We need a foldable camera quadcopter for first-time flyers, people who play in the garden or the living room and want video on their phone. The shops will take 200,000 a year, and they want it to look like a serious camera drone on the shelf. Folded, with its propellers on, it has to go into a pouch 150 x 125 x 75 mm inside. Opening it must not need tools, and the arms mustn't wander once it flies. A broken propeller should come off with one small tool.

I'm after 12 minutes in the air on one 3.7 V cell, at 20 W average, and 130 g flying weight. Each rotor should pull 0.7 N flat out. The camera must look anywhere from straight ahead to straight down, worked from the handset, and the thing should hold its spot indoors, where there are no satellites. Packs swap without tools and charge from a USB-C lead. One button on the body has to stop all four motors. Children will pick it up by a single motor, so 5 N up or down there must not leave anything bent.

Factory cost should land near $30 without the handset. We're a plastics moulder with a hand assembly line: screwdrivers and soldering irons, no robots. Motors, cells and camera modules we buy in. The toolroom won't go beyond three side slides in any one mould, so keep that in mind when you split the body.

---

## What hover and handling ask for

At 130 g the weight is 1.28 N, and four rotors at 0.7 N give 2.8 N, a ratio of 2.2. Twelve minutes at 20 W takes 4.0 Wh. A 1,300 mAh cell holds 1.3 x 3.7 = 4.8 Wh, so the flight uses 83% of it.

Thrust hardly loads an arm. The hard case is the child: 5 N at the motor, 80 mm from the hinge, is 400 N·mm, against 56 N·mm from full thrust.

## Large propellers that fold away

Ideal hover power is inversely proportional to propeller diameter. I allow for 148 g, because the parts may come out heavy. With a 124.5 mm disc each rotor then needs 0.363^1.5 / √(2 x 1.2 x 0.0122) = 1.3 W. If half of the shaft power becomes useful lift and the motor and driver pass on 60%, four rotors draw 17 W. Video adds 1.2 W and the flight board 0.12 A x 3.7 V = 0.4 W. Propellers of 75 mm would draw 17 x 124.5 / 75 = 28 W and miss the flight time.

One-piece propellers this long would stick out of the pouch, so each blade swings on its own screw, 4.75 mm from the rotor axis. Spin pulls it straight. At 10,000 rpm a blade pulls about 23 N on its screw. The blades are PA6, which bends in a strike where a brittle plastic would crack. The screws have a 1.5 mm hex socket for replacing blades.

Even a blade that bends can cut a child's fingers or hurt an eye: at full thrust its tip runs at 0.062 m x 1,047 rad/s = 65 m/s. Each rotor needs a guard round its tips that clips to the arm by hand and comes off for the pouch; its clip, weight and drag have to be worked out, and the last two will cost some flight time.

## Two arm levels, hence three shells

The front hinges are 76 mm ahead of the rear ones and each arm is 80 mm long. On one level the folded arms would collide. Arms short enough to lie tip to tip would be under 30 mm, which leaves no room for these propellers. So the front arms turn at 22 mm above the floor and fold back, and the rear arms turn at 40 mm and fold forward above them.

The front arms stop 12° short of straight back. At 8° the inner eye of each front rotor would reach 2.4 mm under the tail wing, both at 38.5 mm, and could rub there. At 12° it stays 3 mm outside the wing's underside.

Each hinge needs a deck below and a deck above. The lower seam at 30 mm closes the front hinges, and the upper seam, at 48 mm by the tail, closes the rear ones. The lower seam also lies on the camera's tilt axis, so the camera is simply laid in before the middle shell goes on. A two-shell body would save a mould but would need separate hinge caps and camera caps.

The shells are moulded ABS with 1 mm walls, which suits the volume and the weight. The middle shell is the hard one. The neck between its nose pods and its camera cheeks takes one slide from the front and one from each side, which uses up the toolroom's limit.

## An arm that stays open

The motor's torque tries to turn the arm about its upright hinge with at most 9 N·mm. A friction joint could hold that when new, but plastic creeps and the clamp relaxes. I use a hard stop at the end of the shell's slot and a sprung acetal pawl that presses the arm against it. The V notches lie 3° past the stops, so the pawl keeps pushing.

The spring is 0.55 mm wire with a stiffness near 6.5 N/mm, squeezed 1.4 mm in the notch: about 9 N. Through the notch's slope of 0.68, with the pawl's nose centred 6 mm from the hinge axis, that gives 37 N·mm before friction.

The hinge post is 5.7 mm across, with a 3.8 mm screw well inside. If it carries the whole 400 N·mm as a cantilever, its root sees 400 / 14.6 = 27 MPa, against about 40 for ABS at yield. A spigot from the shell above also props its top. At the arm's root a gusset over the leads leaves a section about 9 x 3.7 mm: 378 / 20.5 = 18 MPa.

## Direct-drive motors

Small brushed motors with gears are cheaper, but they bring brush and gear wear. I buy 1503 outrunners of 3,800 rpm/V and screw the blades straight to the bells. Hover at about 7,200 rpm takes 3.4 mN·m, against the rated 6. Full thrust takes 3.4 W ideal, or 6.9 W at the shaft. At 10,000 rpm that is 6.6 mN·m, above the rating but inside the 9 mN·m peak, so it is for bursts.

Four motors at 3 A and the electronics make about 13 A. The pack's connector is good for 15 A and the cell for 15 x 1.3 = 19.5 A.

## One tilt axis for the money

A brushless gimbal would steady the picture better, but it needs its own motors and drivers. The $30 aim decides for a 2 g servo on one axis. The camera weighs under 10 g with its centre within 10 mm of the axis, so it needs about 1 N·mm where the servo gives 8. Two round side pieces carry the journals and look like gimbal motors. The nose pods hold lamps behind dark lenses, for the shelf.

A second camera looks down through the belly cover and tracks the floor, which holds position indoors. Its video board has a heat sink, with vents in the belly and behind the camera.

## Pack, button and leads

The pack slides in at the tail and latches through a window in the belly. Rebates in its lower corners refuse it upside down. The charger and USB-C socket are in the pack, so a spare can charge on its own.

The power button is a tongue cut in the upper shell, which saves a part. It works a latch on the flight board that cuts the supply to all four drives.

Three thin leads run from each motor inside the arm and round the hinge. Folding winds up to 4.5 mm x 2.04 rad = 9 mm of them onto the hub, and a free arch inside the body gives that length. They are soldered to the board, which is cheaper than twelve contacts but makes an arm change a bench job.

## Putting it together by hand

The front arms, pawls and camera go into the lower shell, then the middle shell goes on with four screws from below. The rear arms, flight board, pod faces and lamps follow from above. The upper shell takes four more screws from below, two of them through the belly hatch. That is why the video leads hang out of the hatch and are plugged last, before the belly cover clips in. Blades and battery finish it. One joint doesn't suit your line yet: the pack's lid is drawn welded to its base, which screwdrivers and soldering irons can't do. Either you add a welder, or I must redraw the lid with clips or screws. For service, the belly cover comes off with a screwdriver through the front arms' slots.

## Check against the brief

Safety for fingers and eyes is missed: the model below still has bare rotors and mustn't be released until the guards are on it. The weight waits for the buyer's answer.

- **Pouch:** met. Folded it measures about 132 x 110 x 65 mm over camera, blades and pods.
- **Opening without tools, arms steady:** the first is met. Holding is 37 N·mm against 9 on paper; pawl and notch wear are to be tested.
- **Blade change:** met, with one hex key.
- **130 g:** missed. My estimate is 148 g before guards, with the shells alone at 37 g. Thrust to weight drops to 1.9. Losing 18 g would take about half of the shells' plastic, so I ask the buyer: may it fly at 148 g plus its guards?
- **12 minutes, 20 W, 3.7 V:** the single cell is met. Time is to be tested with the guards on. Power is missed on paper: 10 g for all four would bring the draw to 17 x (158 / 148)^1.5 + 1.6 = 20.4 W, over the limit even before their drag. Other parts must then lose that weight, or the buyer must allow more power.
- **0.7 N per rotor:** to be tested, above the motors' continuous rating.
- **Camera range:** met, 90°. Pointing down, it stays 13.6 mm off the floor.
- **Video on the phone, tilt from the handset:** the Wi-Fi video board and the servo's lead to the flight board are in the model; picture, range and delay are to be tested.
- **Holding its spot:** to be tested, above all over plain floors.
- **Pack swap and USB-C:** met. At 0.4 A a charge takes over three hours.
- **One button stops all motors:** met by the circuit.
- **5 N at a motor:** to be tested. The post has a margin of about 1.5 on paper, and a fall can exceed it.
- **Three slides:** met, with none to spare on the middle shell.
- **200,000 a year:** suited by moulded parts and bought units.
- **Hand assembly:** missed at one joint, the pack's welded lid, which needs a welder or a redrawn lid.
- **$30:** not costed; parts and hand work have to be priced before release. The servo, soldered leads and moulded button serve it.

design.py (build123d, millimetres) builds the pieces and their assembly, and ends with product, the parts list, where each made piece names the folder of its shop programs. Its other words: bodies: what moves as one, the first standing still; joins: how the copies of a body hold; joints: a tree, each at 0 in the pose drawn; after: joints that move first; holds_by: the pair that keeps a setting, or hand, or load; stops: copies that meet at the end of a range; followers: pushed along until they touch; springs: their two ends; cables: drawn only; order: each copy with the way it comes from, and how far; show: about six seconds of the product at work; comes_out: pulls right out; limbs: a latch, tab or flap that bends as part of its piece; yearly: how many are made in a year; spec: the ratings, loads, sizes and flows of such a product; drives: what moves each axis; tools: tool points with their payload; balances: it walks, flies, swims or balances. Part 1 of 2:

FILE: design.py
"""Folding camera quadcopter. The nose points to -y; left and right are as seen from the front."""

from functools import cache
from math import hypot, radians, tan

from build123d import *


# ---------------------------------------------------------------- sizes
WALL = 1  # the three shells
SMALL_WALL = 1.1  # arms, camera and belly cover
RIB = 1
DRAFT = 1
PLAY = 0.1  # on each side
END_PLAY = 0.2

# Body: three shells. The upper seam climbs from the tail wings to the nose pods.
BELLY_Z = 10
SEAM_Z = 30
TAIL_SEAM = (20, 48)  # y, z
NOSE_SEAM = (-70, 57.5)
RECESS_Y = -53.6
BROW_Y = -61.8
TAIL_Y = 48
# Outlines are corners (u, v, length over which the corner is rounded); tiers are (level, inset).
HULL = [(21.7, RECESS_Y, 2), (21.7, 40.5, 2), (15.8, 46, 1.2)]
BELLY_TIERS = [(BELLY_Z, 4.4), (14.5, 0.6), (SEAM_Z + 3, -0.1)]
FLANK_TIERS = [(SEAM_Z - 3, 0.1), (64, -1.2)]
SPINE = [(-66, 57.6), (-52, 60.4), (-32, 62.2), (-12, 61), (11, 58.3), (31, 55.9), (54, 53.1)]  # y, z
SPINE_SECTION = [(23.3, -17, 0), (22.5, -6.5, 2.5), (14.8, 0, 1.2)]
WING = [(12, 3, 0), (32.4, 26, 2), (32.4, 37.5, 2), (26.5, 43, 3), (15, TAIL_Y, 3)]
WING_SECTION = [(36, -14, 0), (36, -8, 0), (29, -2.2, 1.5), (13, 0, 0)]
WING_TOP = (13, 30, 55.2)
WING_FALL = (0.14, 0.12)  # outward, rearward
WING_TIERS = [(38.5, 1.6), (39.5, 0.7), (53, 0.4)]
BROW_TIERS = [(45.2, 2), (47.5, 0.5), (62, 0.2)]
BROW_PLATE, BROW_PLATE_Y = [(12.4, 46, 1.5), (12.4, 50.2, 1), (8.7, 52.9, 1.5), (7.2, 56.3, 0.4)], -59.8
BROW_PEGS = [(4.5, 51.5), (-4.5, 51.5)]
POD = [  # y, inner x, outer x, top, bottom
    (-77, 8.4, 29.8, 63.2, 49.3),
    (-68, 7.7, 30.7, 64.3, 49),
    (-58, 7.2, 30.5, 64.7, 48.6),
    (-47, 6.5, 29.1, 64.3, 47.6),
    (-36, 5.5, 26.8, 63, 46.4),
    (-26, 5, 23.8, 61, 45.4),
    (-17, 5, 20.5, 58, 44.6),
]
POD_CENTRE = (17, -59.6)
POD_R = 14
POD_AIM = 18
HOOD_NOSE = [(POD_R + 0.3, 50), (POD_R, 62), (POD_R - 3.5, 66)]  # radius, z
BOWL_NOSE = [(POD_R - 2.5, 46), (POD_R - 0.2, 50.5), (POD_R + 0.2, 62)]
POD_WINDOW = [(-7.8, 51.4, 3.5), (8.6, 50.8, 4.5), (9.4, 57.2, 1), (8.8, 61.3, 3.4), (-3.5, 60.4, 3), (-9.4, 58.8, 1.8)]
EYE, EYE_D = (3.5, 55.9), 7.6
PORT, PORT_W = (-4.4, 55.6), 5.2
CHEEK_UP = [(-32, -6, 0), (-35, 13.6, 8), (-55, 13.4, 4), (-62, 11, 2.5), (-76.4, 10.7, 9), (-77, -6, 0)]  # y, height from the seam
CHEEK_DOWN = [(-32, -6, 0), (-33, 9.7, 3), (-76.4, 10, 9), (-77, -6, 0)]
CHEEK_TIERS = [(20.5, 0), (25.2, 0.4), (28, 2.2), (29.6, 4.8)]
COLLAR = [(-35, -6, 0), (-36, 8.8, 0), (-73.5, 8.2, 7), (-74, -6, 0)]
COLLAR_X = 18.1
CHEEK_HOLE, CHEEK_HOLE_D = (22.6, -59.2), 2.4
FLANK_HOLE, FLANK_HOLE_D = (18, 6.7), 1.2
FACE_RIBS = ((-38, 12, 42), (-10, 29))  # bearings of the bowl's and the hood's ribs behind a pod's face
HOOD_EAR_X, HOOD_EAR_Z = (-3.6, -0.4), (59.2, 61.4)  # at the top of a pod's face
SILL_EAR, SILL_EAR_W = [(11.6, 50.35), (12.45, 50.35), (12.7, 50.95), (12.7, 51.8), (11.6, 51.8)], 3.2  # radius, z; at the foot of a pod's face
OVAL_AT, OVAL_AIM, OVAL_SLOPE = (21.6, -33.8, 59.9), 37, 43
OVAL = (2.6, 3.6, 1.5)  # half width, half length, depth
GRILLE = [(17, 21.6, 1), (19.6, 20, 1.5), (23.4, 23.4, 1.5), (23.4, 34.5, 2), (20.8, 39.3, 2), (15.6, 40.6, 0.8)]
GRILLE_T, GRILLE_PEGS = 1.5, [(19.9, 22.6), (18, 38.2)]
SLAT_AT, SLAT_PITCH, SLAT_AIM = (19.9, 30.6), 3, 45
TONGUE_W, TONGUE_Y, TONGUE_SLIT = 21, (8.2, 28.6), 0.8
BUTTON_Y, BUTTON_GAP = 13, 0.5  # the tongue closes this gap before it works the switch
FEET, FOOT_D, FOOT_TAPER = (11, 35.5), 5, 6
TOWERS = (6, -45)
TOWER_TOP = 53
TAIL_SCREWS = (17.8, 36)
DOWELS = (18.6, -8)
TABS_Y = (-18, 4)

# Screws for plastics: 1.7 x 5 in the shells, 1.4 x 4 in small pieces
PILOT, THROUGH, WELL, BOSS, SEAT = 1.35, 1.9, 3.7, 4, 1.2
SMALL_PILOT, SMALL_THROUGH, SMALL_WELL, SMALL_BOSS = 1.1, 1.6, 3.1, 3.2
PEG, PEG_HOLE = 1.45, 1.6

# Arms: x runs from the pivot to the motor, z = 0 is the underside of the barrel
ARM_L = 80
FRONT_PIVOT, FRONT_OPEN, FRONT_FOLD = (25, -42.8, 22), -20, 98  # folded, the rotor's inner eye stays outside the tail wing
REAR_PIVOT, REAR_OPEN, REAR_FOLD = (25, 33.2, 40), 39, -117
BARREL_R, BARREL_H, BORE_D, POST_D = 6.2, 7.6, 5.9, 5.7
HUB_R, HUB_H, GROOVE_H = 3.9, 7.8, 3.7
GUSSET_X = (4.4, 9)  # between these the channel's roof rises from the groove's height
SPIGOT_D, SPIGOT_H = 3.7, 1.5  # the shell above enters each post and props its top
DROOP = 1.2
BEAM_W, SHOULDER_H = 9, 5.7
BEAM = [  # x, top, bottom, width of the channel
    (3.5, 7.3, 1.2, 7.2),
    (8, 7.3, 1.2, 4.4),
    (12.5, 7.3, 1.2, 4.4),
    (17, 7.3, 0, 6.6),
    (63, 7.3, 0, 6.6),
    (66.5, 6.5, 0, 6.6),
    (73.5, 6, 0, 6.6),
]
FLARE = [(62, 4.2, 0), (71.8, 4.7, 6), (75, 7.2, 0)]  # blends the beam into the cup
COVER_T, COVER_END = 1, 72.5
COVER_SCREWS, COVER_SEAT = [(20, -0.6), (56, -0.6)], (1.2, 2.2)  # places; heights of the head's seat and of the boss
CUP = [(8.5, -3), (8.9, -2.5), (9.3, 3.6), (9.3, 4.5), (9.1, 4.9)]  # radius, z; the bell runs 0.8 above the rim
CUP_PIP = (55, -0.2, 3, 0.2)  # bearing, z, radius, height
CUP_VENT, CUP_VENT_R, CUP_VENT_AIM = (4.8, 2), 6, 35  # two slots in the floor's outer half, clear of the beam's root
LEG = [(-FRONT_PIVOT[2], 2.4, 1.8), (-2.5, 4.6, 3)]  # z, half length, half width
STUB = [(-8.6, 2.8, 2.2), (-2.5, 3.3, 2.6)]
LEAD_Z, LEAD_PITCH, LEAD_R = 1.9, 0.95, 4.5  # a motor's three leads on the hub

# Detent: a sprung pawl in a V notch of the barrel. x runs from the pivot to the pawl's nose, y toward its peg
NOTCH = [(9, 3.9, 0), (4.9, 3.9, 0), (5.9, 2.5, 1.1), (4.2, 0, 0.7)]
NOTCH_LEAD = 3  # the notches lie this far past each stop, so that the pawl presses the arm against it
NOSE_X, NOSE_R = 6, 1.3
PAWL_PEG, PAWL_PEG_D, PAWL_EYE_R = (6.6, 5.9), 2.7, 2.3
PAWL_Z, PAWL_H, PAWL_BACK, PAWL_SWING = 5.8, 3.8, 8.2, 15
SPRING_WIRE, SPRING_D, SPRING_COILS, SPRING_FREE, SPRING_L = 0.55, 3.4, 6, 8.4, 7

# Motor 1503: two M1.6 holes 10 apart in the base, two 9.5 apart in the bell
MOTOR_Z, MOTOR_H, BELL_D, MOTOR_HOLES, BLADE_PITCH = 1.8, 10, 17, 10, 9.5
BEARING_Z = (0.9, 5.8)
RUN_OUT = 0.4  # plain mouth of the bell's tapped holes
EYE_R, EYE_H, EYE_BORE, EYE_FLOOR = 3, 4.7, 2.4, 3.3
BLADE = [  # radius, leading edge, trailing edge, their heights, thickness
    (1.9, 1.7, 1.7, 2.8, 2, 1.9),
    (6, 3.6, 3.6, 3.4, 1.4, 1.6),
    (12, 6.1, 6, 4.1, 0.6, 1.3),
    (20, 7, 7.9, 4.2, -0.6, 1.1),
    (30, 6.8, 8.3, 3.8, -0.7, 1),
    (42, 5.6, 7, 3.1, 0, 0.9),
    (51, 4.4, 4.9, 2.5, 0.9, 0.8),
    (55.5, 3.4, 3.4, 2.1, 1.3, 0.8),
    (57.5, 2.1, 1.9, 1.9, 1.5, 0.7),
]
BLADE_EDGE, BLADE_BEVEL, BLADE_CAMBER = 0.5, 0.25, 0.05
BLADE_SCREW = (3.6, 1.2, 2.2, 2)  # head, its height, shoulder, thread length

# Camera: the origin is on the tilt axis
TILT_Y = -65.5
CAMERA = [(7.5, -10.6, 2.5), (10.6, -4, 2.5), (10.6, 15.2, 3)]  # x, z
CAMERA_FRONT = [(-10.4, 2), (-8.4, 0.2), (3, -0.1)]
CAMERA_BACK = [(-3, -0.1), (3.5, 0.1), (8, 3.5)]
SNOUT = [(9.8, 0.5, 4.5), (9.8, 14.9, 4.5)]
SNOUT_TIERS = [(-16, 0.6), (-15.2, 0.3), (-5, 0)]
PANE, PANE_Z, LENS_X, BEZEL_H = (15.2, 10.6, 1.2), 7.8, 2, 0.4
CAMERA_SCREWS = (3.6, -7)
SERVO_X, SERVO_W, SERVO_Z, SERVO_SHAFT = (-4.6, 8.4), 8, (-4, 12), 3
JOURNAL_D, JOURNAL_X, DISC_D, DISC_X = 6, 9.1, 17, (12, 17.8)
KEY = (12, 1.8, 5.2)  # span and thickness of the side piece's fins, and its tube
LEAD_SLIT = 1
MODULE_W = 8  # both camera modules

# Battery module, 28 x 18 x 68, slid in at the tail
PACK_W, PACK_Y, PACK_Z, PACK_SEAM, PACK_WALL = 28, (-18, 50), (11.5, 29.7), 26.6, 1
REBATE = (11.3, 13.5)  # x, z of the step in both lower corners, which lets the pack in one way up only
CELL, CELL_Y, BED_Z = (25, 56, 9), 12, REBATE[1] + PACK_WALL
CELL_GUARD = (*CELL[:2], 0.4, 1)  # width, length, thickness, corner
CELL_Z = BED_Z + CELL_GUARD[2]
CELL_PAD, CELL_PADS_Y = (20, 9, 1.5, 1), (-11.5, 34)  # squeezed by a third
PAD_TOP = CELL_Z + CELL[2] + 1
PARTITION_Y = 40.8  # stops the cell, and parts it from the charger
LATCH_Y, LATCH_W, LATCH_ROOT, LATCH_LIFT, BARB_W = (20, 38), 12, 1.9, 4.4, 9  # lets go at 4 N
CONTACT_X, CONTACT_Z, SOCKET_L = 2.4, PACK_SEAM, 7
CHARGER, CHARGER_Y = (25, 14, 1), 43  # stands upright in two grooves, its socket upward
CHARGER_Z = BED_Z + CHARGER[1] / 2
CHARGER_PADS, THERMISTOR_PAD = [(-10.4, 5), (-6.8, 5)], (8, 5)
PACK_VENTS_X, PACK_VENT_L = (6.6, 9.2), 3.6
BULKHEAD_Y = -19.8
CONTACT, CONTACT_Y = (2.8, 0.6), (BULKHEAD_Y - 3.5, PACK_Y[0] + 5)

# Boards
BOARD_W, BOARD_Y, BOARD_Z, BOARD_T = 37, (-40, 24), 39, 1
BOARD_CORNER = 1.5
BOARD_HOLES = [(x, y) for y in (-36, 20) for x in (14.5, -14.5)]
GROMMET, GROMMET_SQUEEZE = (5, 3.2, 1), 0.15  # flange, waist, fitted flange height
SPACER = (2.5, 1.8)
WASHER_HEAD = (5, 0.4)
PHASE_X, PHASE_Y, PHASE_PITCH = 16.6, (-26.5, 10), 3.6
SUPPLY_Y = -30.5
VIDEO_PLUG, SERVO_PLUG, LAMP_PLUG, PLUG_H = (0, -37), (-13.5, -15.5), (7.8, -37), 6.2
BAROMETER, ANTENNA = (-13, -4), (16.6, -2)
FOAM = (6, 3, 1)  # side, thickness, corner
HATCH, HATCH_AT, HATCH_KEY = (26, 21), (0, -37.3), 2.6
HOOK_X, HOOK_Z, HOOK_W, HOOK_PLAY = 12, 21, 6.8, 0.15
VIDEO, VIDEO_Z, VIDEO_SCREWS = (21, 19, 0.8), 17.5, [(8.6, 7.6), (-8.6, -7.6)]
SHIELD_H, VIDEO_PLUGS_X = 2.4, 9
SINK, SINK_FINS = (14, 6, 1), (6, 0.7)  # side, height, base; count, thickness. With it the board runs 40 K over the air


# ---------------------------------------------------------------- outlines and lofts
def both_sides(half):
    return half + [(-x, *rest) for x, *rest in half[::-1]]


def pair(*shapes):
    return [s for shape in shapes for s in (shape, shape.mirror(Plane.YZ))]


def shifted(corners, by, closed=True):
    """The corners of an anticlockwise outline, moved inward."""
    out, n = [], len(corners)
    for i, p in enumerate(corners):
        ways = [(b[0] - a[0], b[1] - a[1]) for a, b in ((corners[i - 1], p), (p, corners[(i + 1) % n]))]
        if not closed:
            ways = [ways[i == 0], ways[i < n - 1]]
        (ax, ay), (bx, bv) = [(x / hypot(x, y), y / hypot(x, y)) for x, y in ways]
        k = by / (1 + ax * bx + ay * bv)
        ease = [max(e - k * (ax * bv - ay * bx), 0.3) if e else 0 for e in p[2:]]
        out.append((p[0] - k * (ay + bv), p[1] + k * (ax + bx), *ease))
    return out


def eased(corners, place):
    """A closed outline with rounded corners; place puts each (u, v) in space."""
    n, points = len(corners), [Vector(c[0], c[1]) for c in corners]

    def toward(i, k):
        way = points[k % n] - points[i]
        return points[i] + way.normalized() * min(corners[i][2], way.length * (0.48 if corners[k % n][2] else 0.95))

    def at(p):
        return Vector(place(p.X, p.Y))

    edges = []
    for i in range(n):
        if corners[i][2]:
            edges.append(Edge.make_bezier(at(toward(i, i - 1)), at(points[i]), at(toward(i, i + 1))))
        edges.append(Edge.make_line(at(toward(i, i + 1)), at(toward((i + 1) % n, i))))
    return Wire(edges)


def ruled(outlines):
    """A solid that runs straight from each outline to the next; its flat faces are true planes."""
    faces = [Face(outlines[0]), Face(outlines[-1])]
    for near, far in zip(outlines, outlines[1:]):
        for a, b in zip(near.edges(), far.edges()):
            p = [a @ 0, a @ 1, b @ 1, b @ 0]
            flat = a.geom_type == GeomType.LINE and abs((p[1] - p[0]).cross(p[3] - p[0]).normalized().dot(p[2] - p[0])) < 1e-8
            faces.append(Face(Wire.make_polygon(p)) if flat else Face.make_surface_from_curves(a, b))
    return Solid(Shell(faces))


def along_z(u, v, w):
    return u, v, w


def along_y(u, v, w):
    return u, w, v


def tiered(corners, tiers, wall=0, place=along_z):
    """A solid through one outline at several levels, each with its inset. With wall: the room inside it."""
    if wall:
        side = [(-60, tiers[0][0]), *[(-inset, w) for w, inset in tiers], (-60, tiers[-1][0])]
        tiers = [(w, -r) for r, w in shifted(side, wall)[1:-1]]
    return ruled([eased(shifted(corners, inset), lambda u, v: place(u, v, w)) for w, inset in tiers])


def block(x, y, z):
    """A box between pairs of coordinates."""
    return Solid.make_box(x[1] - x[0], y[1] - y[0], z[1] - z[0], Plane((x[0], y[0], z[0])))


def fin(x, y, tip, root, draft=DRAFT):
    """A rib or block that has the given size at its tip and widens toward its root."""
    corners = [(x[0], y[0], 0), (x[1], y[0], 0), (x[1], y[1], 0), (x[0], y[1], 0)]
    return tiered(corners, [(tip, 0), (root, -abs(root - tip) * tan(radians(draft)))])


def pin(at, d, tip, root, draft=0.7):
    """A round boss, well or hole that is d across at its tip and widens toward its root."""
    plane, h = Plane((*at[:2], tip), z_dir=(0, 0, root - tip)), abs(root - tip)
    return Solid.make_cone(d / 2, d / 2 + h * tan(radians(draft)), h, plane) if draft else Solid.make_cylinder(d / 2, h, plane)


def lathed(profile, angle=360):
    """A solid of revolution about z through points (radius, z)."""
    return Solid.revolve(Face(Wire.make_polygon([(r, 0, z) for r, z in profile])), angle, Axis.Z)


def facing(shape):
    """Turns a feature that is drawn along z to lie along y; its y becomes z."""
    return Rot(X=-90) * shape.mirror(Plane.XZ)


def seam(y):
    return TAIL_SEAM[1] + max(TAIL_SEAM[0] - y, 0) * (NOSE_SEAM[1] - TAIL_SEAM[1]) / (TAIL_SEAM[0] - NOSE_SEAM[0])


def under_seam():
    side = [(-130, seam(-130)), (-130, -30), (110, -30), (110, TAIL_SEAM[1]), TAIL_SEAM]
    return Solid.extrude(Face(Wire.make_polygon([(-90, y, z) for y, z in side])), (180, 0, 0))


def above(z):
    return block((-150, 150), (-150, 150), (z, z + 150))


# ---------------------------------------------------------------- the skin
POD_PLACE = Pos(*POD_CENTRE) * Rot(Z=POD_AIM)
OVAL_PLACE = Pos(*OVAL_AT) * Rot(Z=OVAL_AIM)


def pod(side, wall=0):
    """A nose pod's hood (side 1) or bowl (side -1)."""
    fullness = ((0.6, 0.3), (0.8, 0.22)) if side > 0 else ((0.66, 0.25), (1, 0.08))
    sections = []
    for y, inner, outer, top, bottom in POD:
        base, a, b = seam(y) - 1.5 * side, inner + wall, outer - wall * 1.05
        h = (top if side > 0 else bottom) - side * wall - base
        (rise_a, reach_a), (rise_b, reach_b) = fullness
        crown = (32 - 5 * (rise_a + rise_b)) / 20
        poles = [(a, 0), (a + 0.3, rise_a), (a + (b - a) * reach_a, crown), (b - (b - a) * reach_b, crown), (b - 0.25, rise_b), (b, 0)]
        arch = Edge.make_bezier(*[(x, y, base + h * k) for x, k in poles])
        sections.append(Wire([arch, Edge.make_line((b, y, base), (a, y, base))]))
    nose = shifted(HOOD_NOSE if side > 0 else BOWL_NOSE, wall, closed=False)
    ahead = Pos(*POD_CENTRE) * Rot(Z=205) * lathed([*nose, (30, nose[-1][1]), (30, nose[0][1])], 150)
    return Solid.make_loft(sections) - ahead


def pod_prism(corners, inset=0):
    """An outline on the pod's face, drawn along the pod's line of sight."""
    return tiered(corners, [(-POD_R - 1, inset), (-6.5, inset)], place=along_y)


def pod_ring(outer, inner):
    return lathed([(inner, 45), (outer, 45), (outer, 65), (inner, 65)])


def pod_window():
    return POD_PLACE * (pod_prism(POD_WINDOW) & pod_ring(POD_R + 0.6, POD_R - 1.6))


def cheek(side, wall=0):
    """The upper (side 1) or lower half of a camera cheek, with the collar that takes a side piece."""

    def place(y, h, x):
        out = (x - CHEEK_TIERS[0][0]) / (CHEEK_TIERS[-1][0] - CHEEK_TIERS[0][0])
        return x + (0.11 * out - 0.015) * (y + 60) + (0.5 - out) * 0.06 * h, y, SEAM_Z + side * h

    def collar_place(y, h, x):
        return x - 0.015 * (y - TILT_Y) + 0.03 * h, y, SEAM_Z + side * h

    collar = tiered(COLLAR, [(COLLAR_X, 0), (24, 0)], wall, collar_place)
    return tiered(CHEEK_UP if side > 0 else CHEEK_DOWN, CHEEK_TIERS, wall, place) + collar


def on_wing(x, y, depth):
    return x, y, WING_TOP[2] - WING_FALL[0] * (x - WING_TOP[0]) - WING_FALL[1] * (y - WING_TOP[1]) + depth


def oval(grow, top, bottom, draft=0):
    """A slanted oval plate on the pod's shoulder, its sides upright."""
    fall = tan(radians(OVAL_SLOPE))
    ellipses = [Pos(0, 0, z) * Wire.make_ellipse(OVAL[0] + grow - z * draft, OVAL[1] + grow - z * draft) for z in (-9, 9)]
    slab = Face(Wire.make_polygon([(x, -9, z - x * fall) for x, z in ((-6, bottom), (6, bottom), (6, top), (-6, top))]))
    return Solid.make_loft(ellipses, ruled=True) & Solid.extrude(slab, (0, 18, 0))


@cache
def upper_skin(wall=0):
    spine = Solid.make_loft([eased(shifted(both_sides(SPINE_SECTION), wall), lambda x, z: (x, y, z + top)) for y, top in SPINE])
    deck = shifted(both_sides(WING_SECTION), wall)
    wings = ruled([eased(deck, lambda x, z: (x, y, z + on_wing(WING_TOP[0], y, 0)[2])) for y in (0, 56)])
    wings &= tiered(both_sides([*WING[:2], (WING[1][0], 60, 0)]), [(44, -0.3), (62, 3)], wall)
    ends = tiered(both_sides([(41, BROW_Y, 0), (41, 29.5, 0), *WING[3:]]), [(43, 0.3), (64, 1)], wall)
    return ((spine + wings) & ends).fuse(*pair(pod(1, wall)))


@cache
def tub_skin(wall=0):
    """The middle shell without its cheeks."""
    hull = tiered(both_sides(HULL), FLANK_TIERS, wall)
    if wall:
        hull &= above(SEAM_Z + wall)
    brow = tiered(both_sides([(13, BROW_PLATE_Y - 0.2, 0), (13, -48, 0)]), BROW_TIERS, wall, lambda x, y, z: (x, y, z - 0.03 * (y - BROW_Y)))
    return hull.fuse(tiered(both_sides(WING), WING_TIERS, wall), brow, *pair(pod(-1, wall)))


def foot(wall):
    return pin(FEET, FOOT_D - 2 * wall, wall, BELLY_Z + 3 - wall, FOOT_TAPER)


@cache
def lower_skin(wall=0):
    return tiered(both_sides(HULL), BELLY_TIERS, wall).fuse(*pair(cheek(-1, wall), foot(wall)))


# ---------------------------------------------------------------- hinge features of the shells
def pawl_aim(opened, fold):
    return 180 + opened + fold / 2


def hinge_slot(pivot, opened, fold):
    """The room that an arm sweeps. Its two ends are the arm's stops."""
    low, high, half = min(opened, opened + fold), max(opened, opened + fold), BEAM_W / 2 - 0.1

    def at(angle, reach, beside):
        return (*tuple(Vector(reach, beside).rotate(Axis.Z, angle))[:2], 0)

    fan = [at(low, 0, -half), at(low, 22, -half), at((low + high) / 2, 26, 0), at(high, 22, half), at(high, 0, half)]
    sweep = tiered(fan, [(-0.3, 0), (12, -0.2)]) + pin((0, 0), 2 * BARREL_R + 0.5, -0.3, 12)
    return Pos(*pivot) * sweep


def hinge_post(pivot):
    """The journal on which an arm turns, with its thrust face, root fillet and lead-in, and a socket for the spigot of the shell above."""
    r, socket, top, floor = POST_D / 2, SPIGOT_D / 2 + 0.07, HUB_H + PLAY, spigot_end(pivot) - pivot[2]
    profile = [(0, -1, 0), (HUB_R, -1, 0), (HUB_R, 0, 0), (r + 0.05, 0, 0.4), (r - 0.02, top - 0.2, 0), (r - 0.22, top, 0), (socket + 0.02, top, 0), (socket, floor, 0), (0, floor, 0)]
    return Pos(*pivot) * Solid.revolve(Face(eased(profile, lambda r, z: (r, 0, z))), 360, Axis.Z)


def hinge_top(pivot):
    return pivot[2] + HUB_H + END_PLAY


def spigot_end(pivot):
    return hinge_top(pivot) - SPIGOT_H


def spigot(pivot):
    r = SPIGOT_D / 2
    return Pos(*pivot[:2], spigot_end(pivot)) * lathed([(0, 0), (r - 0.25, 0), (r, 0.25), (r + 0.02, SPIGOT_H + 0.5), (0, SPIGOT_H + 0.5)])


def screw_well(at, top, mouth):
    """A well from below, and the hole through its seat."""
    return pin(at, WELL, top - SEAT, mouth, 0.6) + pin(at, THROUGH, top - SEAT - 1, top + 1)


def pilot(at, mouth, depth, d=PILOT, draft=0.01):
    """A pilot hole with its lead-in; depth is negative downward."""
    s = 1 if depth > 0 else -1
    return Pos(*at[:2], mouth) * lathed([(0, -s), (d / 2 + 0.25, -s), (d / 2 + 0.25, 0), (d / 2 + 0.02, 0.25 * s), (d / 2 + 0.02 - draft * abs(depth), depth), (0, depth)])


def hinge_boss(pivot, roof, aim, reach):
    """The boss over a hinge post; its ribs hold the arm's hub down and tie it to the walls."""
    z = hinge_top(pivot)
    ribs = [fin(reach, (-RIB / 2, RIB / 2), z, roof, 0.6), fin((-RIB / 2, RIB / 2), (-4.3, 4.3), z, roof, 0.6)]
    return Pos(*pivot[:2]) * Rot(Z=aim) * pin((0, 0), BOSS, z, roof).fuse(*ribs)


def at_pawl(pivot, opened, fold, *shapes):
    place = Pos(*pivot[:2]) * Rot(Z=pawl_aim(opened, fold))
    return [place * (shape if fold > 0 else shape.mirror(Plane.XZ)) for shape in shapes]


def pawl_seats(pivot, opened, fold, floor, beside):
    """The pawl's peg on its pillar, a pocket for the spring's end, and a web that ties the pocket to the flank under the hinge."""
    (x, y), z, end, half = PAWL_PEG, pivot[2] + PAWL_Z, PAWL_BACK + SPRING_L, SPRING_D / 2 + PLAY
    step, top, r = z - PAWL_H / 2, pivot[2] + HUB_H, PAWL_PEG_D / 2
    peg = Pos(x, y) * lathed([(0, step - 1), (r + 0.02, step - 1), (r - 0.02, top - 0.3), (r - 0.3, top), (0, top)])
    pillar = pin(PAWL_PEG, PAWL_PEG_D + 0.8, step, floor, 0.6) + fin((x - 0.8, x + 0.8), (y, y + 5), step - 0.2, floor, 0.6)
    pocket = fin((end - 1.4, end + 1.2), (-half - RIB, half + beside), top, floor, 0.6)
    pocket -= fin((end - 3, end), (-half, half), z - half, top + 1, 0.6) + fin((end - 3, end), (-half, half), top - 0.5, top + 1, 45)
    pocket -= fin((end - 3, end), (-half, half), z - half, floor - 1, -0.6)
    web = fin((HUB_R, end + 0.5), (-0.45, 0.45), pivot[2] - 0.6, floor, 0.6) + fin((end - 3.5, end + 0.5), (-0.45, 0.45), z - half, floor, 0.6)
    return at_pawl(pivot, opened, fold, peg, pillar, pocket, web)


def key_pad(side):
    """Doubles the collar's wall where it grips the side piece."""
    return fin((COLLAR_X - 1, COLLAR_X + 1.9), (TILT_Y - 12, TILT_Y + KEY[0] / 2 + 1.5), SEAM_Z - side, SEAM_Z + 12 * side, 0.6)


def key_hole():
    tube = Solid.make_cylinder(KEY[2] / 2 + 0.05, 3.3, Plane((COLLAR_X - 1, TILT_Y, SEAM_Z), z_dir=(1, 0, 0)))
    return tube + Pos(0, TILT_Y, SEAM_Z) * block((COLLAR_X - 1, COLLAR_X + 2.3), (-KEY[0] / 2 - PLAY, KEY[0] / 2 + PLAY), (-KEY[1] / 2 - 0.02, KEY[1] / 2 + 0.02))


# ---------------------------------------------------------------- shells
SWITCH_TOP = BOARD_Z + BOARD_T + 4.3
LAMP = (-2.5, 55.6)
LAMP_Y = -5.6
FACE_R, LENS_T = (POD_R - 0.3, POD_R - 1.5), 1.1


def pod_rib(tip, root):
    """The wall that grips a lamp."""
    return POD_PLACE * fin((LAMP[0] - 3, LAMP[0] + 3), (LAMP_Y - 2.2, LAMP_Y - 1.2), tip, root)


def face_rib(aim, tip, root):
    """Stands behind a pod's lens; its bevelled tip leads the face in."""
    back, s = FACE_R[1] - LENS_T - PLAY, 1 if root > tip else -1
    side = [(back - 2.8, tip), (back - 0.7, tip), (back - 0.08, tip + 0.8 * s), (back, root), (back - 3, root)]
    return POD_PLACE * Rot(Z=aim - 90) * ruled([Wire.make_polygon([(r, k * (RIB / 2 + 0.012 * abs(z - tip)), z) for r, z in side]) for k in (-1, 1)])


def pawl_keepers():
    """The boss over a rear hinge, one rib of which runs on over the spring, and a rib over the pawl's eye."""
    (x, y), z = PAWL_PEG, hinge_top(REAR_PIVOT)
    boss = hinge_boss(REAR_PIVOT, 58, pawl_aim(REAR_OPEN, REAR_FOLD), (-9, PAWL_BACK + SPRING_L))
    return [boss, *at_pawl(REAR_PIVOT, REAR_OPEN, REAR_FOLD, fin((x - RIB / 2, x + RIB / 2), (y - 1, y + 4), z, 58, 0.6))]


def tongue_slit():
    y, y_root = TONGUE_Y
    outer, inner = [tiered(both_sides([(TONGUE_W / 2, y, r), (TONGUE_W / 2, y_root + 9, 0)]), [(50, k), (62, k)]) for k, r in ((0, 2.9), (TONGUE_SLIT, 3.3))]
    return (outer - inner) & block((-20, 20), (0, y_root), (53.5, 61))


@cache
def upper_room():
    with BuildPart() as room:
        add(upper_skin(WALL))
        backing = [OVAL_PLACE * oval(0.9, 5, -OVAL[2] - 1.4, -0.02), tiered(GRILLE, [(-GRILLE_T - 1, -0.9), (1, -1)], place=on_wing)]
        bosses = [pin(TOWERS, BOSS, TOWER_TOP, 63), *pawl_keepers(), *[face_rib(aim, 58.2, 66) for aim in FACE_RIBS[1]]]
        bosses += [fin((19.5, 24), (y - 0.55, y + 0.55), seam(y) - 0.5, 62) for y in TABS_Y]
        for shape in pair(*backing, *bosses):
            add(shape, mode=Mode.SUBTRACT)
        add(pin((0, BUTTON_Y), 2.4, SWITCH_TOP + BUTTON_GAP, 59), mode=Mode.SUBTRACT)
    return room.part


def upper_reach():
    """What hangs below the seam: the button's post, two bosses, two spigots and four tabs that locate the shell."""
    tabs = [fin((19.6, 21.2), (y - RIB / 2, y + RIB / 2), seam(y) - 1.5, seam(y) + 1, 0) for y in TABS_Y]
    return [pin((0, BUTTON_Y), 2.4, SWITCH_TOP + BUTTON_GAP, 56), *pair(pin(TOWERS, BOSS, TOWER_TOP, 58), spigot(REAR_PIVOT), *tabs)]


def grille_vent():
    return block((19.8, 22.4), (25, 31), (45, 60))


def make_upper_shell():
    with BuildPart() as shell:
        add(upper_skin())
        add(pair(OVAL_PLACE * oval(0.8, 0, -4, 0.03)))
        add(upper_room(), mode=Mode.SUBTRACT)
        add(under_seam(), mode=Mode.SUBTRACT)
        add(upper_reach())
        pockets = [OVAL_PLACE * oval(0, 5, -OVAL[2]), tiered(GRILLE, [(-GRILLE_T, 0), (2, 0)], place=on_wing), pod_window()]
        holes = [grille_vent(), pin(FLANK_HOLE, FLANK_HOLE_D, 52, 60, 0), *[pin(at, PEG_HOLE, 48.5, 58, 0) for at in GRILLE_PEGS]]
        pilots = [pilot(REAR_PIVOT, spigot_end(REAR_PIVOT), 4.8), pilot(TOWERS, TOWER_TOP, 6)]
        for shape in [*pair(*pockets), *pair(*holes, *pilots), tongue_slit()]:
            add(shape, mode=Mode.SUBTRACT)
    return shell.part


@cache
def tub_room():
    with BuildPart() as room:
        add(tub_skin(WALL))
        add(pair(hinge_slot(REAR_PIVOT, REAR_OPEN, REAR_FOLD) - tiered(both_sides(HULL), FLANK_TIERS, WALL + 0.3)))
        bosses = [pin(TOWERS, WELL + 2, TOWER_TOP, SEAM_Z), pin(TAIL_SCREWS, BOSS, SEAM_Z + 6, SEAM_Z), hinge_post(REAR_PIVOT)]
        bosses += [pin(at, GROMMET[0] - 0.6, BOARD_Z - GROMMET[2], SEAM_Z) for at in BOARD_HOLES if at[0] > 0]
        for shape in pair(*bosses, *pawl_seats(REAR_PIVOT, REAR_OPEN, REAR_FOLD, SEAM_Z, RIB), pod_rib(LAMP[1] + 1, 46), *[face_rib(aim, 57, 46) for aim in FACE_RIBS[0]]):
            add(shape, mode=Mode.SUBTRACT)
    return room.part


@cache
def cheek_room(wall=WALL):
    with BuildPart() as room:
        add(cheek(1, wall))
        add(tiered(both_sides(HULL), FLANK_TIERS, WALL - wall), mode=Mode.SUBTRACT)
    return room.part


def cable_ways():
    """Openings in the floor: for cooling air, and for the camera's, the front motors', the battery's and the video board's leads."""
    corner = fin((19.6, 23), (-56, -49), SEAM_Z + 7, SEAM_Z - 1)
    draught = [((-x, x), y) for x, y in ((15, (-16, -1)), (15, (2, 16)), (11, (20, 34)))]
    leads = [((-10, 10), (SUPPLY_Y - 2.5, SUPPLY_Y + 5)), ((-2, 2), (-50, -42.5)), ((10, 19), (-45.5, -39.5)), ((-19, -10), (-45.5, -39.5))]
    return [*pair(corner), *[fin(x, y, SEAM_Z + 2, SEAM_Z - 1) for x, y in draught + leads]]


def middle_wells():
    return pair(screw_well(TOWERS, TOWER_TOP, SEAM_Z - 1), screw_well(REAR_PIVOT, spigot_end(REAR_PIVOT), 37))


def nose_holes():
    """For the brow plate's pegs; and five slots behind the camera, which let the video board's warm air out"""
    slots = [facing(fin((x - 0.8, x + 0.8), (33.5, 42.5), RECESS_Y + 1.2, RECESS_Y - 2)) for x in (-8, -4, 0, 4, 8)]
    return [*slots, *[facing(pin(at, PEG_HOLE, BROW_PLATE_Y - 1, BROW_PLATE_Y + 1.6, 0)) for at in BROW_PEGS]]


def make_middle_shell():
    lamp_seat = POD_PLACE * Pos(LAMP[0], LAMP_Y - 1.7, LAMP[1]) * Rot(X=90) * (pin((0, 0), 3, -1, 1, 0) + block((-1.5, 1.5), (0, 3), (-1, 1)))
    with BuildPart() as shell:
        add(tub_skin())
        add(pair(cheek(1)))
        add(under_seam() & above(SEAM_Z), mode=Mode.INTERSECT)
        add(tub_room(), mode=Mode.SUBTRACT)
        add(pair(cheek_room().cut(hinge_boss(FRONT_PIVOT, 46, 0, (-4.3, 7)), key_pad(1))), mode=Mode.SUBTRACT)
        add(pair(spigot(FRONT_PIVOT)))
        pilots = [pilot(FRONT_PIVOT, spigot_end(FRONT_PIVOT), 7), pilot(TAIL_SCREWS, SEAM_Z, 4.8), *[pilot(at, BOARD_Z - GROMMET[2], -6.5) for at in BOARD_HOLES if at[0] > 0]]
        for shapes in (pair(pod_window(), key_hole(), pin(CHEEK_HOLE, CHEEK_HOLE_D, 44, 36), lamp_seat), cable_ways(), middle_wells(), nose_holes(), pair(*pilots, pin(DOWELS, PEG_HOLE + 0.1, SEAM_Z - 1, SEAM_Z + 2, 0))):
            add(shapes, mode=Mode.SUBTRACT)
    return shell.part


def hatch_outline(inset=0, corner=0):
    """Its front corners are cut off, so that the cover fits one way round only."""
    x, y = HATCH[0] / 2, HATCH[1] / 2
    return shifted(both_sides([(x - HATCH_KEY, -y, 0), (x, HATCH_KEY - y, 0), (x, y, corner)]), inset)


def hatch(low, high):
    return Pos(*HATCH_AT) * tiered(hatch_outline(), [(low, 0), (high, 0)])


def belly_holes():
    """The hatch, the vents behind it and under the battery, and the window for the battery's latch."""
    z, half = (BELLY_Z - 1, BELLY_Z + WALL + 0.2), BARB_W / 2 + 1
    vents = [block((x - 0.8, x + 0.8), y, z) for x in (-8, -4, 0, 4, 8) for y in ((-25, -21), (-14, 3), (7, 24))]
    return [hatch(*z), *vents, block((-half, half), (LATCH_Y[1] - 11, LATCH_Y[1] - 0.6), z)]


def battery_mouth():
    """Its lower corners are filled, to suit the pack's rebates."""
    key = fin((REBATE[0] + 0.3, 17), (38, 53), REBATE[1] - 0.3, BELLY_Z)
    return fin((-PACK_W / 2 - 0.05, PACK_W / 2 + 0.05), (39, 52), BELLY_Z + WALL + 0.1, SEAM_Z + 1, 0.7).cut(*pair(key))


@cache
def lower_room():
    floor, y = BELLY_Z + WALL, HATCH_AT[1]
    bulkhead = fin((-21.2, 21.2), (BULKHEAD_Y - RIB / 2, BULKHEAD_Y + RIB / 2), SEAM_Z - 0.2, floor - 0.5, 0.6) - fin((-5, 5), (-25, -15), CONTACT_Z - 2.6, SEAM_Z)
    guides = [fin((PACK_W / 2 + 0.45, 21.2), (v - RIB / 2, v + RIB / 2), SEAM_Z - 0.2, floor - 0.5, 0.6) for v in (DOWELS[1], 14)]
    rails = fin((9.5, 10.5), (PACK_Y[0] - 0.5, 30), PACK_Z[0] - PLAY, floor - 0.5)
    rails += fin((6, 19), (FEET[1] - 7, FEET[1] + 5), PACK_Z[0] - PLAY, floor - 0.5) - foot(WALL)  # thickens the floor round a foot
    rails += fin((PACK_W / 2 + 0.25, PACK_W / 2 + 0.25 + RIB), (DOWELS[1], 46), REBATE[1] + 2, floor - 0.5)  # guides the pack's flank from the mouth on
    rails += fin((REBATE[0] + 0.3, PACK_W / 2 + 0.5), (40, 46), REBATE[1] - 0.3, floor - 0.5)  # backs the key in the mouth
    buttress = fin((9.5, 10.5), (BULKHEAD_Y - 5, PACK_Y[0] - END_PLAY), SEAM_Z - 0.4, floor - 0.5, 0.6)  # the battery's stop
    catch = fin((HATCH[0] / 2 + 0.1, HATCH[0] / 2 + 1.2), (y - 3.5, y + 3.5), HOOK_Z, floor - 0.5, 0.6)
    catch += fin((HATCH[0] / 2 + 0.6, 16), (y - 3.4, y - 0.6), HOOK_Z, floor - 0.5, 0.6)
    tower = pin(TAIL_SCREWS, WELL + 2, SEAM_Z, BELLY_Z, 0.6) + fin((TAIL_SCREWS[0], 21.2), (TAIL_SCREWS[1] - 2, TAIL_SCREWS[1] + 2), SEAM_Z - 0.2, floor)
    with BuildPart() as room:
        add(lower_skin(WALL))
        add(pair(hinge_slot(FRONT_PIVOT, FRONT_OPEN, FRONT_FOLD), fin((18, 22.6), (-41, -33.8), FRONT_PIVOT[2] - 0.3, SEAM_Z + 1)))
        add(battery_mouth())
        for shape in [bulkhead, *pair(*guides, pin(DOWELS, PEG + 1, SEAM_Z - 0.2, floor - 0.5, 0.6), rails, buttress, catch, tower, key_pad(-1), hinge_post(FRONT_PIVOT), *pawl_seats(FRONT_PIVOT, FRONT_OPEN, FRONT_FOLD, BELLY_Z, 2.2))]:
            add(shape, mode=Mode.SUBTRACT)
    return room.part


def lower_wells():
    return pair(screw_well(TAIL_SCREWS, SEAM_Z, BELLY_Z - 1), screw_well(FRONT_PIVOT, spigot_end(FRONT_PIVOT), 18))


def hatch_stops():
    x, y, floor = HATCH[0] / 2, HATCH_AT[1], BELLY_Z + WALL
    return pair(*[block((x - 1, x + 1.2), (y + v - 1.3, y + v + 1.3), (floor - 0.05, floor + 1)) for v in (-6.3, 6.3)])


def make_lower_shell():
    lug = pin(FRONT_PIVOT, 2 * BARREL_R + 0.3, FRONT_PIVOT[2] - 1.4, FRONT_PIVOT[2] + 0.2) & block((20.9, 40), (-60, 0), (0, 30))
    with BuildPart() as shell:
        add(lower_skin())
        add(pair(lug))
        add(above(SEAM_Z), mode=Mode.SUBTRACT)
        add(lower_room(), mode=Mode.SUBTRACT)
        add(pair(pin(DOWELS, PEG, SEAM_Z + WALL, SEAM_Z - 2, 0)))
        for shapes in (belly_holes(), lower_wells(), pair(key_hole())):
            add(shapes, mode=Mode.SUBTRACT)
        add(hatch_stops())
    return shell.part


def make_belly_cover():
    """Carries the video board and the downward camera. It clips into the hatch on two square barbs; a screwdriver through the front arms' slots frees them, and a fingernail in its notch draws it out."""
    top = BELLY_Z + WALL - 0.05
    root, ledge = HOOK_X + 0.9, HOOK_Z + HOOK_PLAY
    hook = [(root - 1.2, top - 0.5), (root, top - 0.5), (root, top), (root + 0.1, ledge), (root + 0.7, ledge), (root + 0.7, HOOK_Z + 0.8), (root - 0.1, HOOK_Z + 2.3), (root - 1, HOOK_Z + 2.3)]
    with BuildPart() as cover:
        with BuildSketch(Plane.XY.offset(top - SMALL_WALL)):
            add(Face(eased(hatch_outline(PLAY, 0.6), lambda x, y: (x, y, 0))))
            Circle(2.8, mode=Mode.SUBTRACT)
            with Locations((0, -HATCH[1] / 2)):
                SlotOverall(8, 3, mode=Mode.SUBTRACT)
            with GridLocations(17, 2.7, 2, 4):
                SlotOverall(4.6, 1.6, mode=Mode.SUBTRACT)
            with Locations((0, 7.7)), GridLocations(2.7, 0, 4, 1):
                SlotOverall(3, 1.6, rotation=90, mode=Mode.SUBTRACT)
        extrude(amount=SMALL_WALL)
        with BuildSketch(Plane.XY.offset(top)):
            RectangleRounded(10.6, 10.6, 1)
            Rectangle(MODULE_W + 0.4, MODULE_W + 0.4, mode=Mode.SUBTRACT)
        extrude(amount=2.8)
        add(pair(ruled([Wire.make_polygon([(x, s * (HOOK_W / 2 - 0.015 * (z - top)), z) for x, z in hook]) for s in (-1, 1)])))
        add([pin(at, SMALL_BOSS, VIDEO_Z, top - 0.5) for at in VIDEO_SCREWS])
        add([pilot(at, VIDEO_Z, -5.5, SMALL_PILOT) for at in VIDEO_SCREWS], mode=Mode.SUBTRACT)
    return cover.part


# ---------------------------------------------------------------- trim
def eye_prisms(inset):
    (u, z), h = PORT, PORT_W / 2
    port = pod_prism([(u - h, z - h, 1.8), (u + h, z - h, 1.8), (u + h, z + h, 1.8), (u - h, z + h, 1.8)], inset)
    return Solid.make_cylinder(EYE_D / 2 - inset, 8.5, Plane((EYE[0], -POD_R - 1, EYE[1]), z_dir=(0, 1, 0))), port


def make_right_pod_face():
    with BuildPart() as face:
        add(pod_ring(*FACE_R) & pod_prism(POD_WINDOW, PLAY))
        # an ear stands behind the hood's lip, and another behind the bowl's sill
        add(pod_ring(FACE_R[1] + 0.3, FACE_R[1] - 0.9) & block(HOOD_EAR_X, (-20, -5), HOOD_EAR_Z))
        add(lathed(SILL_EAR) & block((-SILL_EAR_W / 2, SILL_EAR_W / 2), (-20, -5), (45, 65)))
        add(eye_prisms(0), mode=Mode.SUBTRACT)
    return face.part


def make_right_pod_lens():
    eye, port = eye_prisms(PLAY)
    plate = [(-7.2, 52.6, 3), (7.8, 51.4, 4.5), (8.2, 60.5, 4.5), (1.2, 60.2, 0.5), (0.2, 59, 0), (-8.2, 58.8, 2)]
    aim = Vector(EYE[0], -POD_R + 0.4).normalized()
    with BuildPart() as lens:
        add(pod_ring(FACE_R[1], FACE_R[1] - LENS_T) & pod_prism(plate))
        add(pod_ring(FACE_R[0] - 0.1, FACE_R[1] - 0.5) & port)
        add(pod_ring(POD_R + 1, FACE_R[1] - 0.5) & eye & (Pos(aim * (FACE_R[0] - 8.9)) * Pos(0, 0, EYE[1]) * Solid.make_sphere(9.4)))
    return lens.part


def make_left_pod_face():
    with BuildPart() as face:
        add(make_right_pod_face().mirror(Plane.YZ))
    return face.part


def make_left_pod_lens():
    with BuildPart() as lens:
        add(make_right_pod_lens().mirror(Plane.YZ))
    return lens.part


def make_brow_plate():
    """Closes the nose between the pods, over the camera."""
    face = BROW_PLATE_Y - SMALL_WALL
    with BuildPart() as plate:
        add(tiered(both_sides(BROW_PLATE), [(face, 0), (BROW_PLATE_Y, 0)], place=along_y))
        add(facing(pin((0, BROW_PLATE[0][1] + 2), 2.2, face - 0.7, face + 0.5)))
        add([facing(pin(at, PEG, BROW_PLATE_Y + 2, face + 0.5, 0)) for at in BROW_PEGS])
    return plate.part


def make_shoulder_oval():
    with BuildPart() as plate:
        add(oval(-PLAY, -0.1, -OVAL[2]))
    return plate.part


def make_right_grille():
    slats = Pos(*SLAT_AT) * Rot(Z=SLAT_AIM)
    gaps = [slats * block((-9, 9), (k * SLAT_PITCH - 0.5, k * SLAT_PITCH + 0.5), (45, 62)) for k in (-1.5, -0.5, 0.5, 1.5, 2.5)]
    relief = tiered(GRILLE, [(-0.6, 0.6), (1, 0.6)], place=on_wing)
    with BuildPart() as grille:
        add(tiered(GRILLE, [(-GRILLE_T, 0.1), (-0.1, 0.1)], place=on_wing))
        add([gap & relief for gap in gaps], mode=Mode.SUBTRACT)
        add([gap & grille_vent() for gap in gaps[1:2]], mode=Mode.SUBTRACT)
        add([pin(at, PEG, on_wing(*at, -GRILLE_T - 1.4)[2], on_wing(*at, -1)[2], 0) for at in GRILLE_PEGS])
    return grille.part


def make_left_grille():
    with BuildPart() as grille:
        add(make_right_grille().mirror(Plane.YZ))
    return grille.part


# ---------------------------------------------------------------- arms
def underside(x):
    return 0.2 - (x - BEAM[0][0]) * tan(radians(DROOP))


def on_beam(x, y, h):
    return x, y, underside(x) + h


def beam():
    """A bar with bevelled upper edges, flared where it meets the cup."""
    w = BEAM_W / 2
    bar = ruled([eased(both_sides([(w - 0.1, low, 0), (w, SHOULDER_H, 0), (w - 1.3, top, 0)]), lambda y, h: on_beam(x, y, h)) for x, top, low, _ in BEAM])
    return bar + tiered([(x, -y, ease) for x, y, ease in FLARE] + FLARE[::-1], [(0, 0.1), (SHOULDER_H, 0)], place=on_beam)


def leg(rows, wall=0):
    (z, a, b), root = rows
    levels = [(z + wall, a, b), (root[0] + 2 * wall, *root[1:])]
    return ruled([eased(both_sides([(a - wall, wall - b, 1.4 - wall), (a - wall, b - wall, 1.4 - wall)]), lambda x, y: (ARM_L + x, y, z)) for z, a, b in levels])


def arm_channel():
    """The way of the motor's leads: along the beam, under a gusset that ties the beam's flanks to the barrel, and round the hub in a groove."""
    way = ruled([eased(both_sides([(w / 2 + 0.1, -4, 0), (w / 2 - 0.05, 4.2, 0), (w / 2 - 0.8, top - SMALL_WALL, 0)]), lambda y, h: on_beam(x, y, h)) for x, top, _, w in BEAM])
    groove = pin((0, 0), 2 * BARREL_R - 2.25, GROOVE_H, -1) + fin((-9, 0.6), (-9, 9), GROOVE_H, -1)
    side = [(0, GROOVE_H), (GUSSET_X[0], GROOVE_H), (GUSSET_X[1], BARREL_H), (0, BARREL_H)]
    gusset = Solid.extrude(Face(Wire.make_polygon([(x, -BEAM_W, z) for x, z in side])), (0, 2 * BEAM_W, 0))
    return way - gusset + groove - pin((0, 0), 2 * HUB_R, -2, 8, 0.6)


def cup_room(rows):
    pads = [tiered([(ARM_L - 2.8, s * 2.2, 2.5), (ARM_L + 2.8, s * 2.2, 2.5), (ARM_L + 2.8, s * 9, 0), (ARM_L - 2.8, s * 9, 0)][::s], [(MOTOR_Z, 0), (-3, -0.1)]) for s in (1, -1)]
    room = Pos(ARM_L, 0) * lathed([(0, CUP[0][1] + SMALL_WALL), (7.75, CUP[0][1] + SMALL_WALL), (8.1, 6), (0, 6)])
    lands = [Pos(ARM_L, 0) * Rot(Z=a) * fin((7.6, 9), (-0.6, 0.6), MOTOR_Z + 1.5, -3) for a in (0, 120, 240)]  # centre the motor's base
    return room.cut(*pads, *lands, fin((ARM_L + 5.5, ARM_L + 9), (-0.5, 0.5), MOTOR_Z, -3)) + leg(rows, SMALL_WALL)


def cup_pip():
    (r0, z0), (r1, z1), (_, z, ball, high) = *CUP[1:3], CUP_PIP
    wall = r0 + (r1 - r0) * (z - z0) / (z1 - z0)
    return Solid.make_sphere(ball, Plane((wall + high - ball, 0, z), z_dir=(1, 0, 0)), angle1=45)

def arm(rows, fold):
    r = BARREL_R
    with BuildPart() as part:
        add(lathed([(0, 0), (r - 0.1, 0), (r, SHOULDER_H + 0.2), (r - 0.03, BARREL_H), (HUB_R, BARREL_H), (HUB_R, HUB_H), (0, HUB_H)]))
        # the pawl snaps into one notch when the arm is open, and into the other when it is folded
        with BuildSketch(Plane.XY.offset(GROOVE_H - 0.5)):
            with PolarLocations(0, 2, 180 - abs(fold) / 2 - NOTCH_LEAD, abs(fold) + 2 * NOTCH_LEAD, endpoint=True):
                add(Face(eased(NOTCH + [(x, -y, ease) for x, y, ease in NOTCH[-2::-1]], lambda x, y: (x, y, 0))))
        extrude(amount=BARREL_H, mode=Mode.SUBTRACT)
        add(beam())
        add(Pos(ARM_L, 0) * lathed([(0, CUP[0][1]), *CUP, (0, CUP[-1][1])]))
        add([Pos(ARM_L, 0) * Rot(Z=s * CUP_PIP[0]) * cup_pip() for s in (1, -1)])
        add(leg(rows))
        add(cup_room(rows), mode=Mode.SUBTRACT)
        add(arm_channel(), mode=Mode.SUBTRACT)
        for x, y in COVER_SCREWS:
            low, roof = underside(x) + COVER_SEAT[1], underside(x) + BEAM[0][1] - 0.6
            add([pin((x, y), SMALL_BOSS, low, roof), fin((x - RIB / 2, x + RIB / 2), (-BEAM[-1][3] / 2 - 0.2, y), low, roof - 0.6)])
            add(pilot((x, y), low, 3.7, SMALL_PILOT), mode=Mode.SUBTRACT)
        add([screw_well((ARM_L, s * (MOTOR_HOLES / 2)), MOTOR_Z, -4) for s in (1, -1)], mode=Mode.SUBTRACT)
        with BuildSketch(Plane.XY.offset(CUP[0][1])):
            with Locations((ARM_L, 0)), PolarLocations(CUP_VENT_R, 2, -CUP_VENT_AIM, 2 * CUP_VENT_AIM, endpoint=True):
                SlotOverall(*CUP_VENT, rotation=90)
        extrude(amount=SMALL_WALL, mode=Mode.SUBTRACT)
        add(lathed([(0, -1), (BORE_D / 2 + 0.35, -1), (BORE_D / 2 + 0.35, 0), (BORE_D / 2 + 0.05, 0.4), (BORE_D / 2 - 0.02, BARREL_H + 1), (0, BARREL_H + 1)]), mode=Mode.SUBTRACT)
    return part.part


def make_front_arm():
    return arm(LEG, FRONT_FOLD)


def make_rear_arm():
    return arm(STUB, REAR_FOLD)


COVER = [*BEAM[1:4], (COVER_END, *BEAM[-1][1:])]


def make_arm_cover():
    with BuildPart() as cover:
        add(ruled([eased(both_sides([(w / 2 - PLAY, low, 0), (w / 2 - PLAY, low + COVER_T, 0)]), lambda y, h: on_beam(x, y, h)) for x, _, low, w in COVER]))
        for x, y in COVER_SCREWS:
            z, seat, top = (underside(x) + h for h in (0, *COVER_SEAT))
            add(pin((x, y), SMALL_WELL + 1.9, top, z + 0.5))
            add([pin((x, y), SMALL_WELL, seat, z - 1), pin((x, y), SMALL_THROUGH, z, top, 0)], mode=Mode.SUBTRACT)
    return cover.part


def make_detent_pawl():
    """The same on both faces, so that it serves either hand. A stud on its back takes the spring."""
    (x, y), pad = PAWL_PEG, SPRING_D / 2 + PLAY
    with BuildPart() as pawl:
        with BuildSketch():
            Polygon((NOSE_X, -pad), (PAWL_BACK, -pad), (PAWL_BACK, pad), (x + PAWL_EYE_R - 0.2, y - 0.6), (x - PAWL_EYE_R + 0.4, y - 1.2), align=None)
            Circle(BARREL_R + 0.3, mode=Mode.SUBTRACT)
            with Locations((NOSE_X + 0.3, 0)):
                SlotCenterToCenter(0.6, 2 * NOSE_R)
            with Locations(PAWL_PEG):
                Circle(PAWL_EYE_R)
                Circle(PAWL_PEG_D / 2 + PLAY, mode=Mode.SUBTRACT)
        extrude(amount=PAWL_H / 2, both=True)
        r = SPRING_D / 2 - SPRING_WIRE - 0.05
        add(Solid.make_cone(r, r - 0.3, 1.5, Plane.YZ.offset(PAWL_BACK)))
    return pawl.part


def ring(outer, inner, height):
    with BuildPart() as part:
        with BuildSketch():
            Circle(outer / 2)
            Circle(inner / 2, mode=Mode.SUBTRACT)
        extrude(amount=height)
    return part.part


def make_detent_spring():
    return ring(SPRING_D, SPRING_D - 2 * SPRING_WIRE, SPRING_L)


# ---------------------------------------------------------------- rotors
def blade_section(row, hand):
    r, lead, trail, z_lead, z_trail, thick = row
    e, middle, arch = BLADE_EDGE / 2, (z_lead + z_trail) / 2, 2 * BLADE_CAMBER * (lead + trail)
    top, bottom = [[(r, hand * (lead - bevel), z_lead + s * e), (r, hand * (lead - trail + 2) / 2, middle + arch + s * (thick - e)), (r, hand * (bevel - trail), z_trail + s * e)] for s, bevel in ((1, BLADE_BEVEL), (-1, 0))]
    return Wire([Edge.make_bezier(*top), Edge.make_line(top[2], bottom[2]), Edge.make_bezier(*bottom[::-1]), Edge.make_line(bottom[0], top[0])])


def aerofoil(hand):
    """hand 1 turns anticlockwise from above."""
    return Solid.make_loft([blade_section(row, hand) for row in BLADE])


def blade(hand):
    with BuildPart() as part:
        add(aerofoil(hand))
        add(lathed([(0, 0), (EYE_R, 0), (EYE_R - 0.05, EYE_H - 0.3), (EYE_R - 0.35, EYE_H), (0, EYE_H)]))
        add([pin((0, 0), EYE_BORE, 0, EYE_H), pin((0, 0), BLADE_SCREW[0] + 0.3, EYE_FLOOR, EYE_H + 1)], mode=Mode.SUBTRACT)
    return part.part


def make_anticlockwise_blade():
    return blade(1)


def make_clockwise_blade():
    return blade(-1)


BLADE_SCREW_PROFILE = [
    (0, -BLADE_SCREW[3]), (0.6, -BLADE_SCREW[3]), (0.8, 0.2 - BLADE_SCREW[3]), (0.8, 0), (BLADE_SCREW[2] / 2, 0), (BLADE_SCREW[2] / 2, EYE_FLOOR + END_PLAY),
    (BLADE_SCREW[0] / 2, EYE_FLOOR + END_PLAY), (BLADE_SCREW[0] / 2, EYE_H - 0.3), (BLADE_SCREW[0] / 2 - 0.3, EYE_H), (0, EYE_H),
]
SOCKET_AF, SOCKET_DEPTH = 1.5, 0.9


def make_blade_screw():
    """M1.6 shoulder screw: the shoulder seats on the bell and leaves the blade free."""
    with BuildPart() as screw:
        add(lathed(BLADE_SCREW_PROFILE))
        with BuildSketch(Plane.XY.offset(EYE_H)):
            RegularPolygon(SOCKET_AF / 2, 6, major_radius=False)
        extrude(amount=-SOCKET_DEPTH, mode=Mode.SUBTRACT)
    return screw.part


def make_motor_stator():
    """Vented base, bearing tube and nine laminated teeth."""
    with BuildPart() as stator:
        add(lathed([(2.2, 0), (7.5, 0), (7.5, 2), (2.7, 2), (2.7, 7.8), (2, 7.8), (2, 5.8), (1.6, 5.8), (1.6, 2.9), (2, 2.9), (2, 0.9), (2.2, 0.9)]))
        with BuildSketch(Plane.XY.offset(3.9)):
            Circle(6.9)
            Circle(6.2, mode=Mode.SUBTRACT)
            with PolarLocations(6.5, 9, 20):
                Rectangle(2, 1, mode=Mode.SUBTRACT)
            with PolarLocations(4.5, 9):
                Rectangle(4, 1)
        extrude(amount=3)
        add([pin((0, s * MOTOR_HOLES / 2), 1.6, 0, 2, 0) for s in (1, -1)], mode=Mode.SUBTRACT)
        with BuildSketch():
            with PolarLocations(5.2, 2), Locations(Rot(Z=90)):
                SlotOverall(6, 2.6)
        extrude(amount=2, mode=Mode.SUBTRACT)
    return stator.part


def make_motor_winding():
    with BuildPart() as winding:
        for k in range(9):
            with BuildSketch(Plane.YZ.rotated((0, 0, 40 * k)).offset(3.4)):
                with Locations((0, 5.4)):
                    RectangleRounded(2.3, 4.4, 0.8)
                    Rectangle(1, 3, mode=Mode.SUBTRACT)
            extrude(amount=2.6)
        add(lathed([(2.7, 3), (3.7, 3), (3.7, 3.8), (2.7, 3.8)]))
    return winding.part


def make_motor_bell():
    """Vented bell with twelve magnets, the shaft and its clip."""
    r, h = BELL_D / 2, MOTOR_H
    with BuildPart() as bell:
        add(lathed([(0, 0.2), (0.75, 0.2), (0.75, 0.5), (1.2, 0.5), (1.2, 0.85), (0.75, 0.85), (0.75, 7.8), (1.1, 7.8), (1.1, 8), (r - 0.5, 8), (r - 0.5, 3.9), (r, 3.9), (r, h - 0.3), (r - 0.3, h), (0, h)]))
        with BuildSketch(Plane.XY.offset(4)):
            with PolarLocations(7.55, 12):
                Rectangle(1, 2.9)
        extrude(amount=3)
        with BuildSketch(Plane.XY.offset(8)):
            with PolarLocations(5.7, 2, 58), Locations(Rot(Z=90)):
                SlotOverall(4.6, 2.8)
            with PolarLocations(5.7, 2, 122), Locations(Rot(Z=90)):
                SlotOverall(4.6, 2.8)
            with GridLocations(BLADE_PITCH, 0, 2, 1):
                Circle(0.8)
        extrude(amount=2, mode=Mode.SUBTRACT)
        add([pin((s * BLADE_PITCH / 2, 0), 1.7, h - RUN_OUT, h + 1, 0) for s in (1, -1)], mode=Mode.SUBTRACT)
        add(lathed([(0.6, h), (0.75, h - 0.25), (1.2, h - 0.25), (1.5, h)]), mode=Mode.SUBTRACT)  # round the shaft's end
    return bell.part


def make_motor_bearing():
    return ring(4, 1.5, 2)


# ---------------------------------------------------------------- camera
@cache
def camera_skin(side, wall=0):
    """The housing's front (side -1) or back, running on past the joint."""
    body = tiered(both_sides(CAMERA), CAMERA_FRONT if side < 0 else CAMERA_BACK, wall, along_y)
    if side > 0:
        return body
    snout = tiered(both_sides(SNOUT), SNOUT_TIERS, wall, along_y)
    return body + (snout & block((-20, 20), (SNOUT_TIERS[0][0] + PANE[2] + wall, 0), (-20, 20)) if wall else snout)
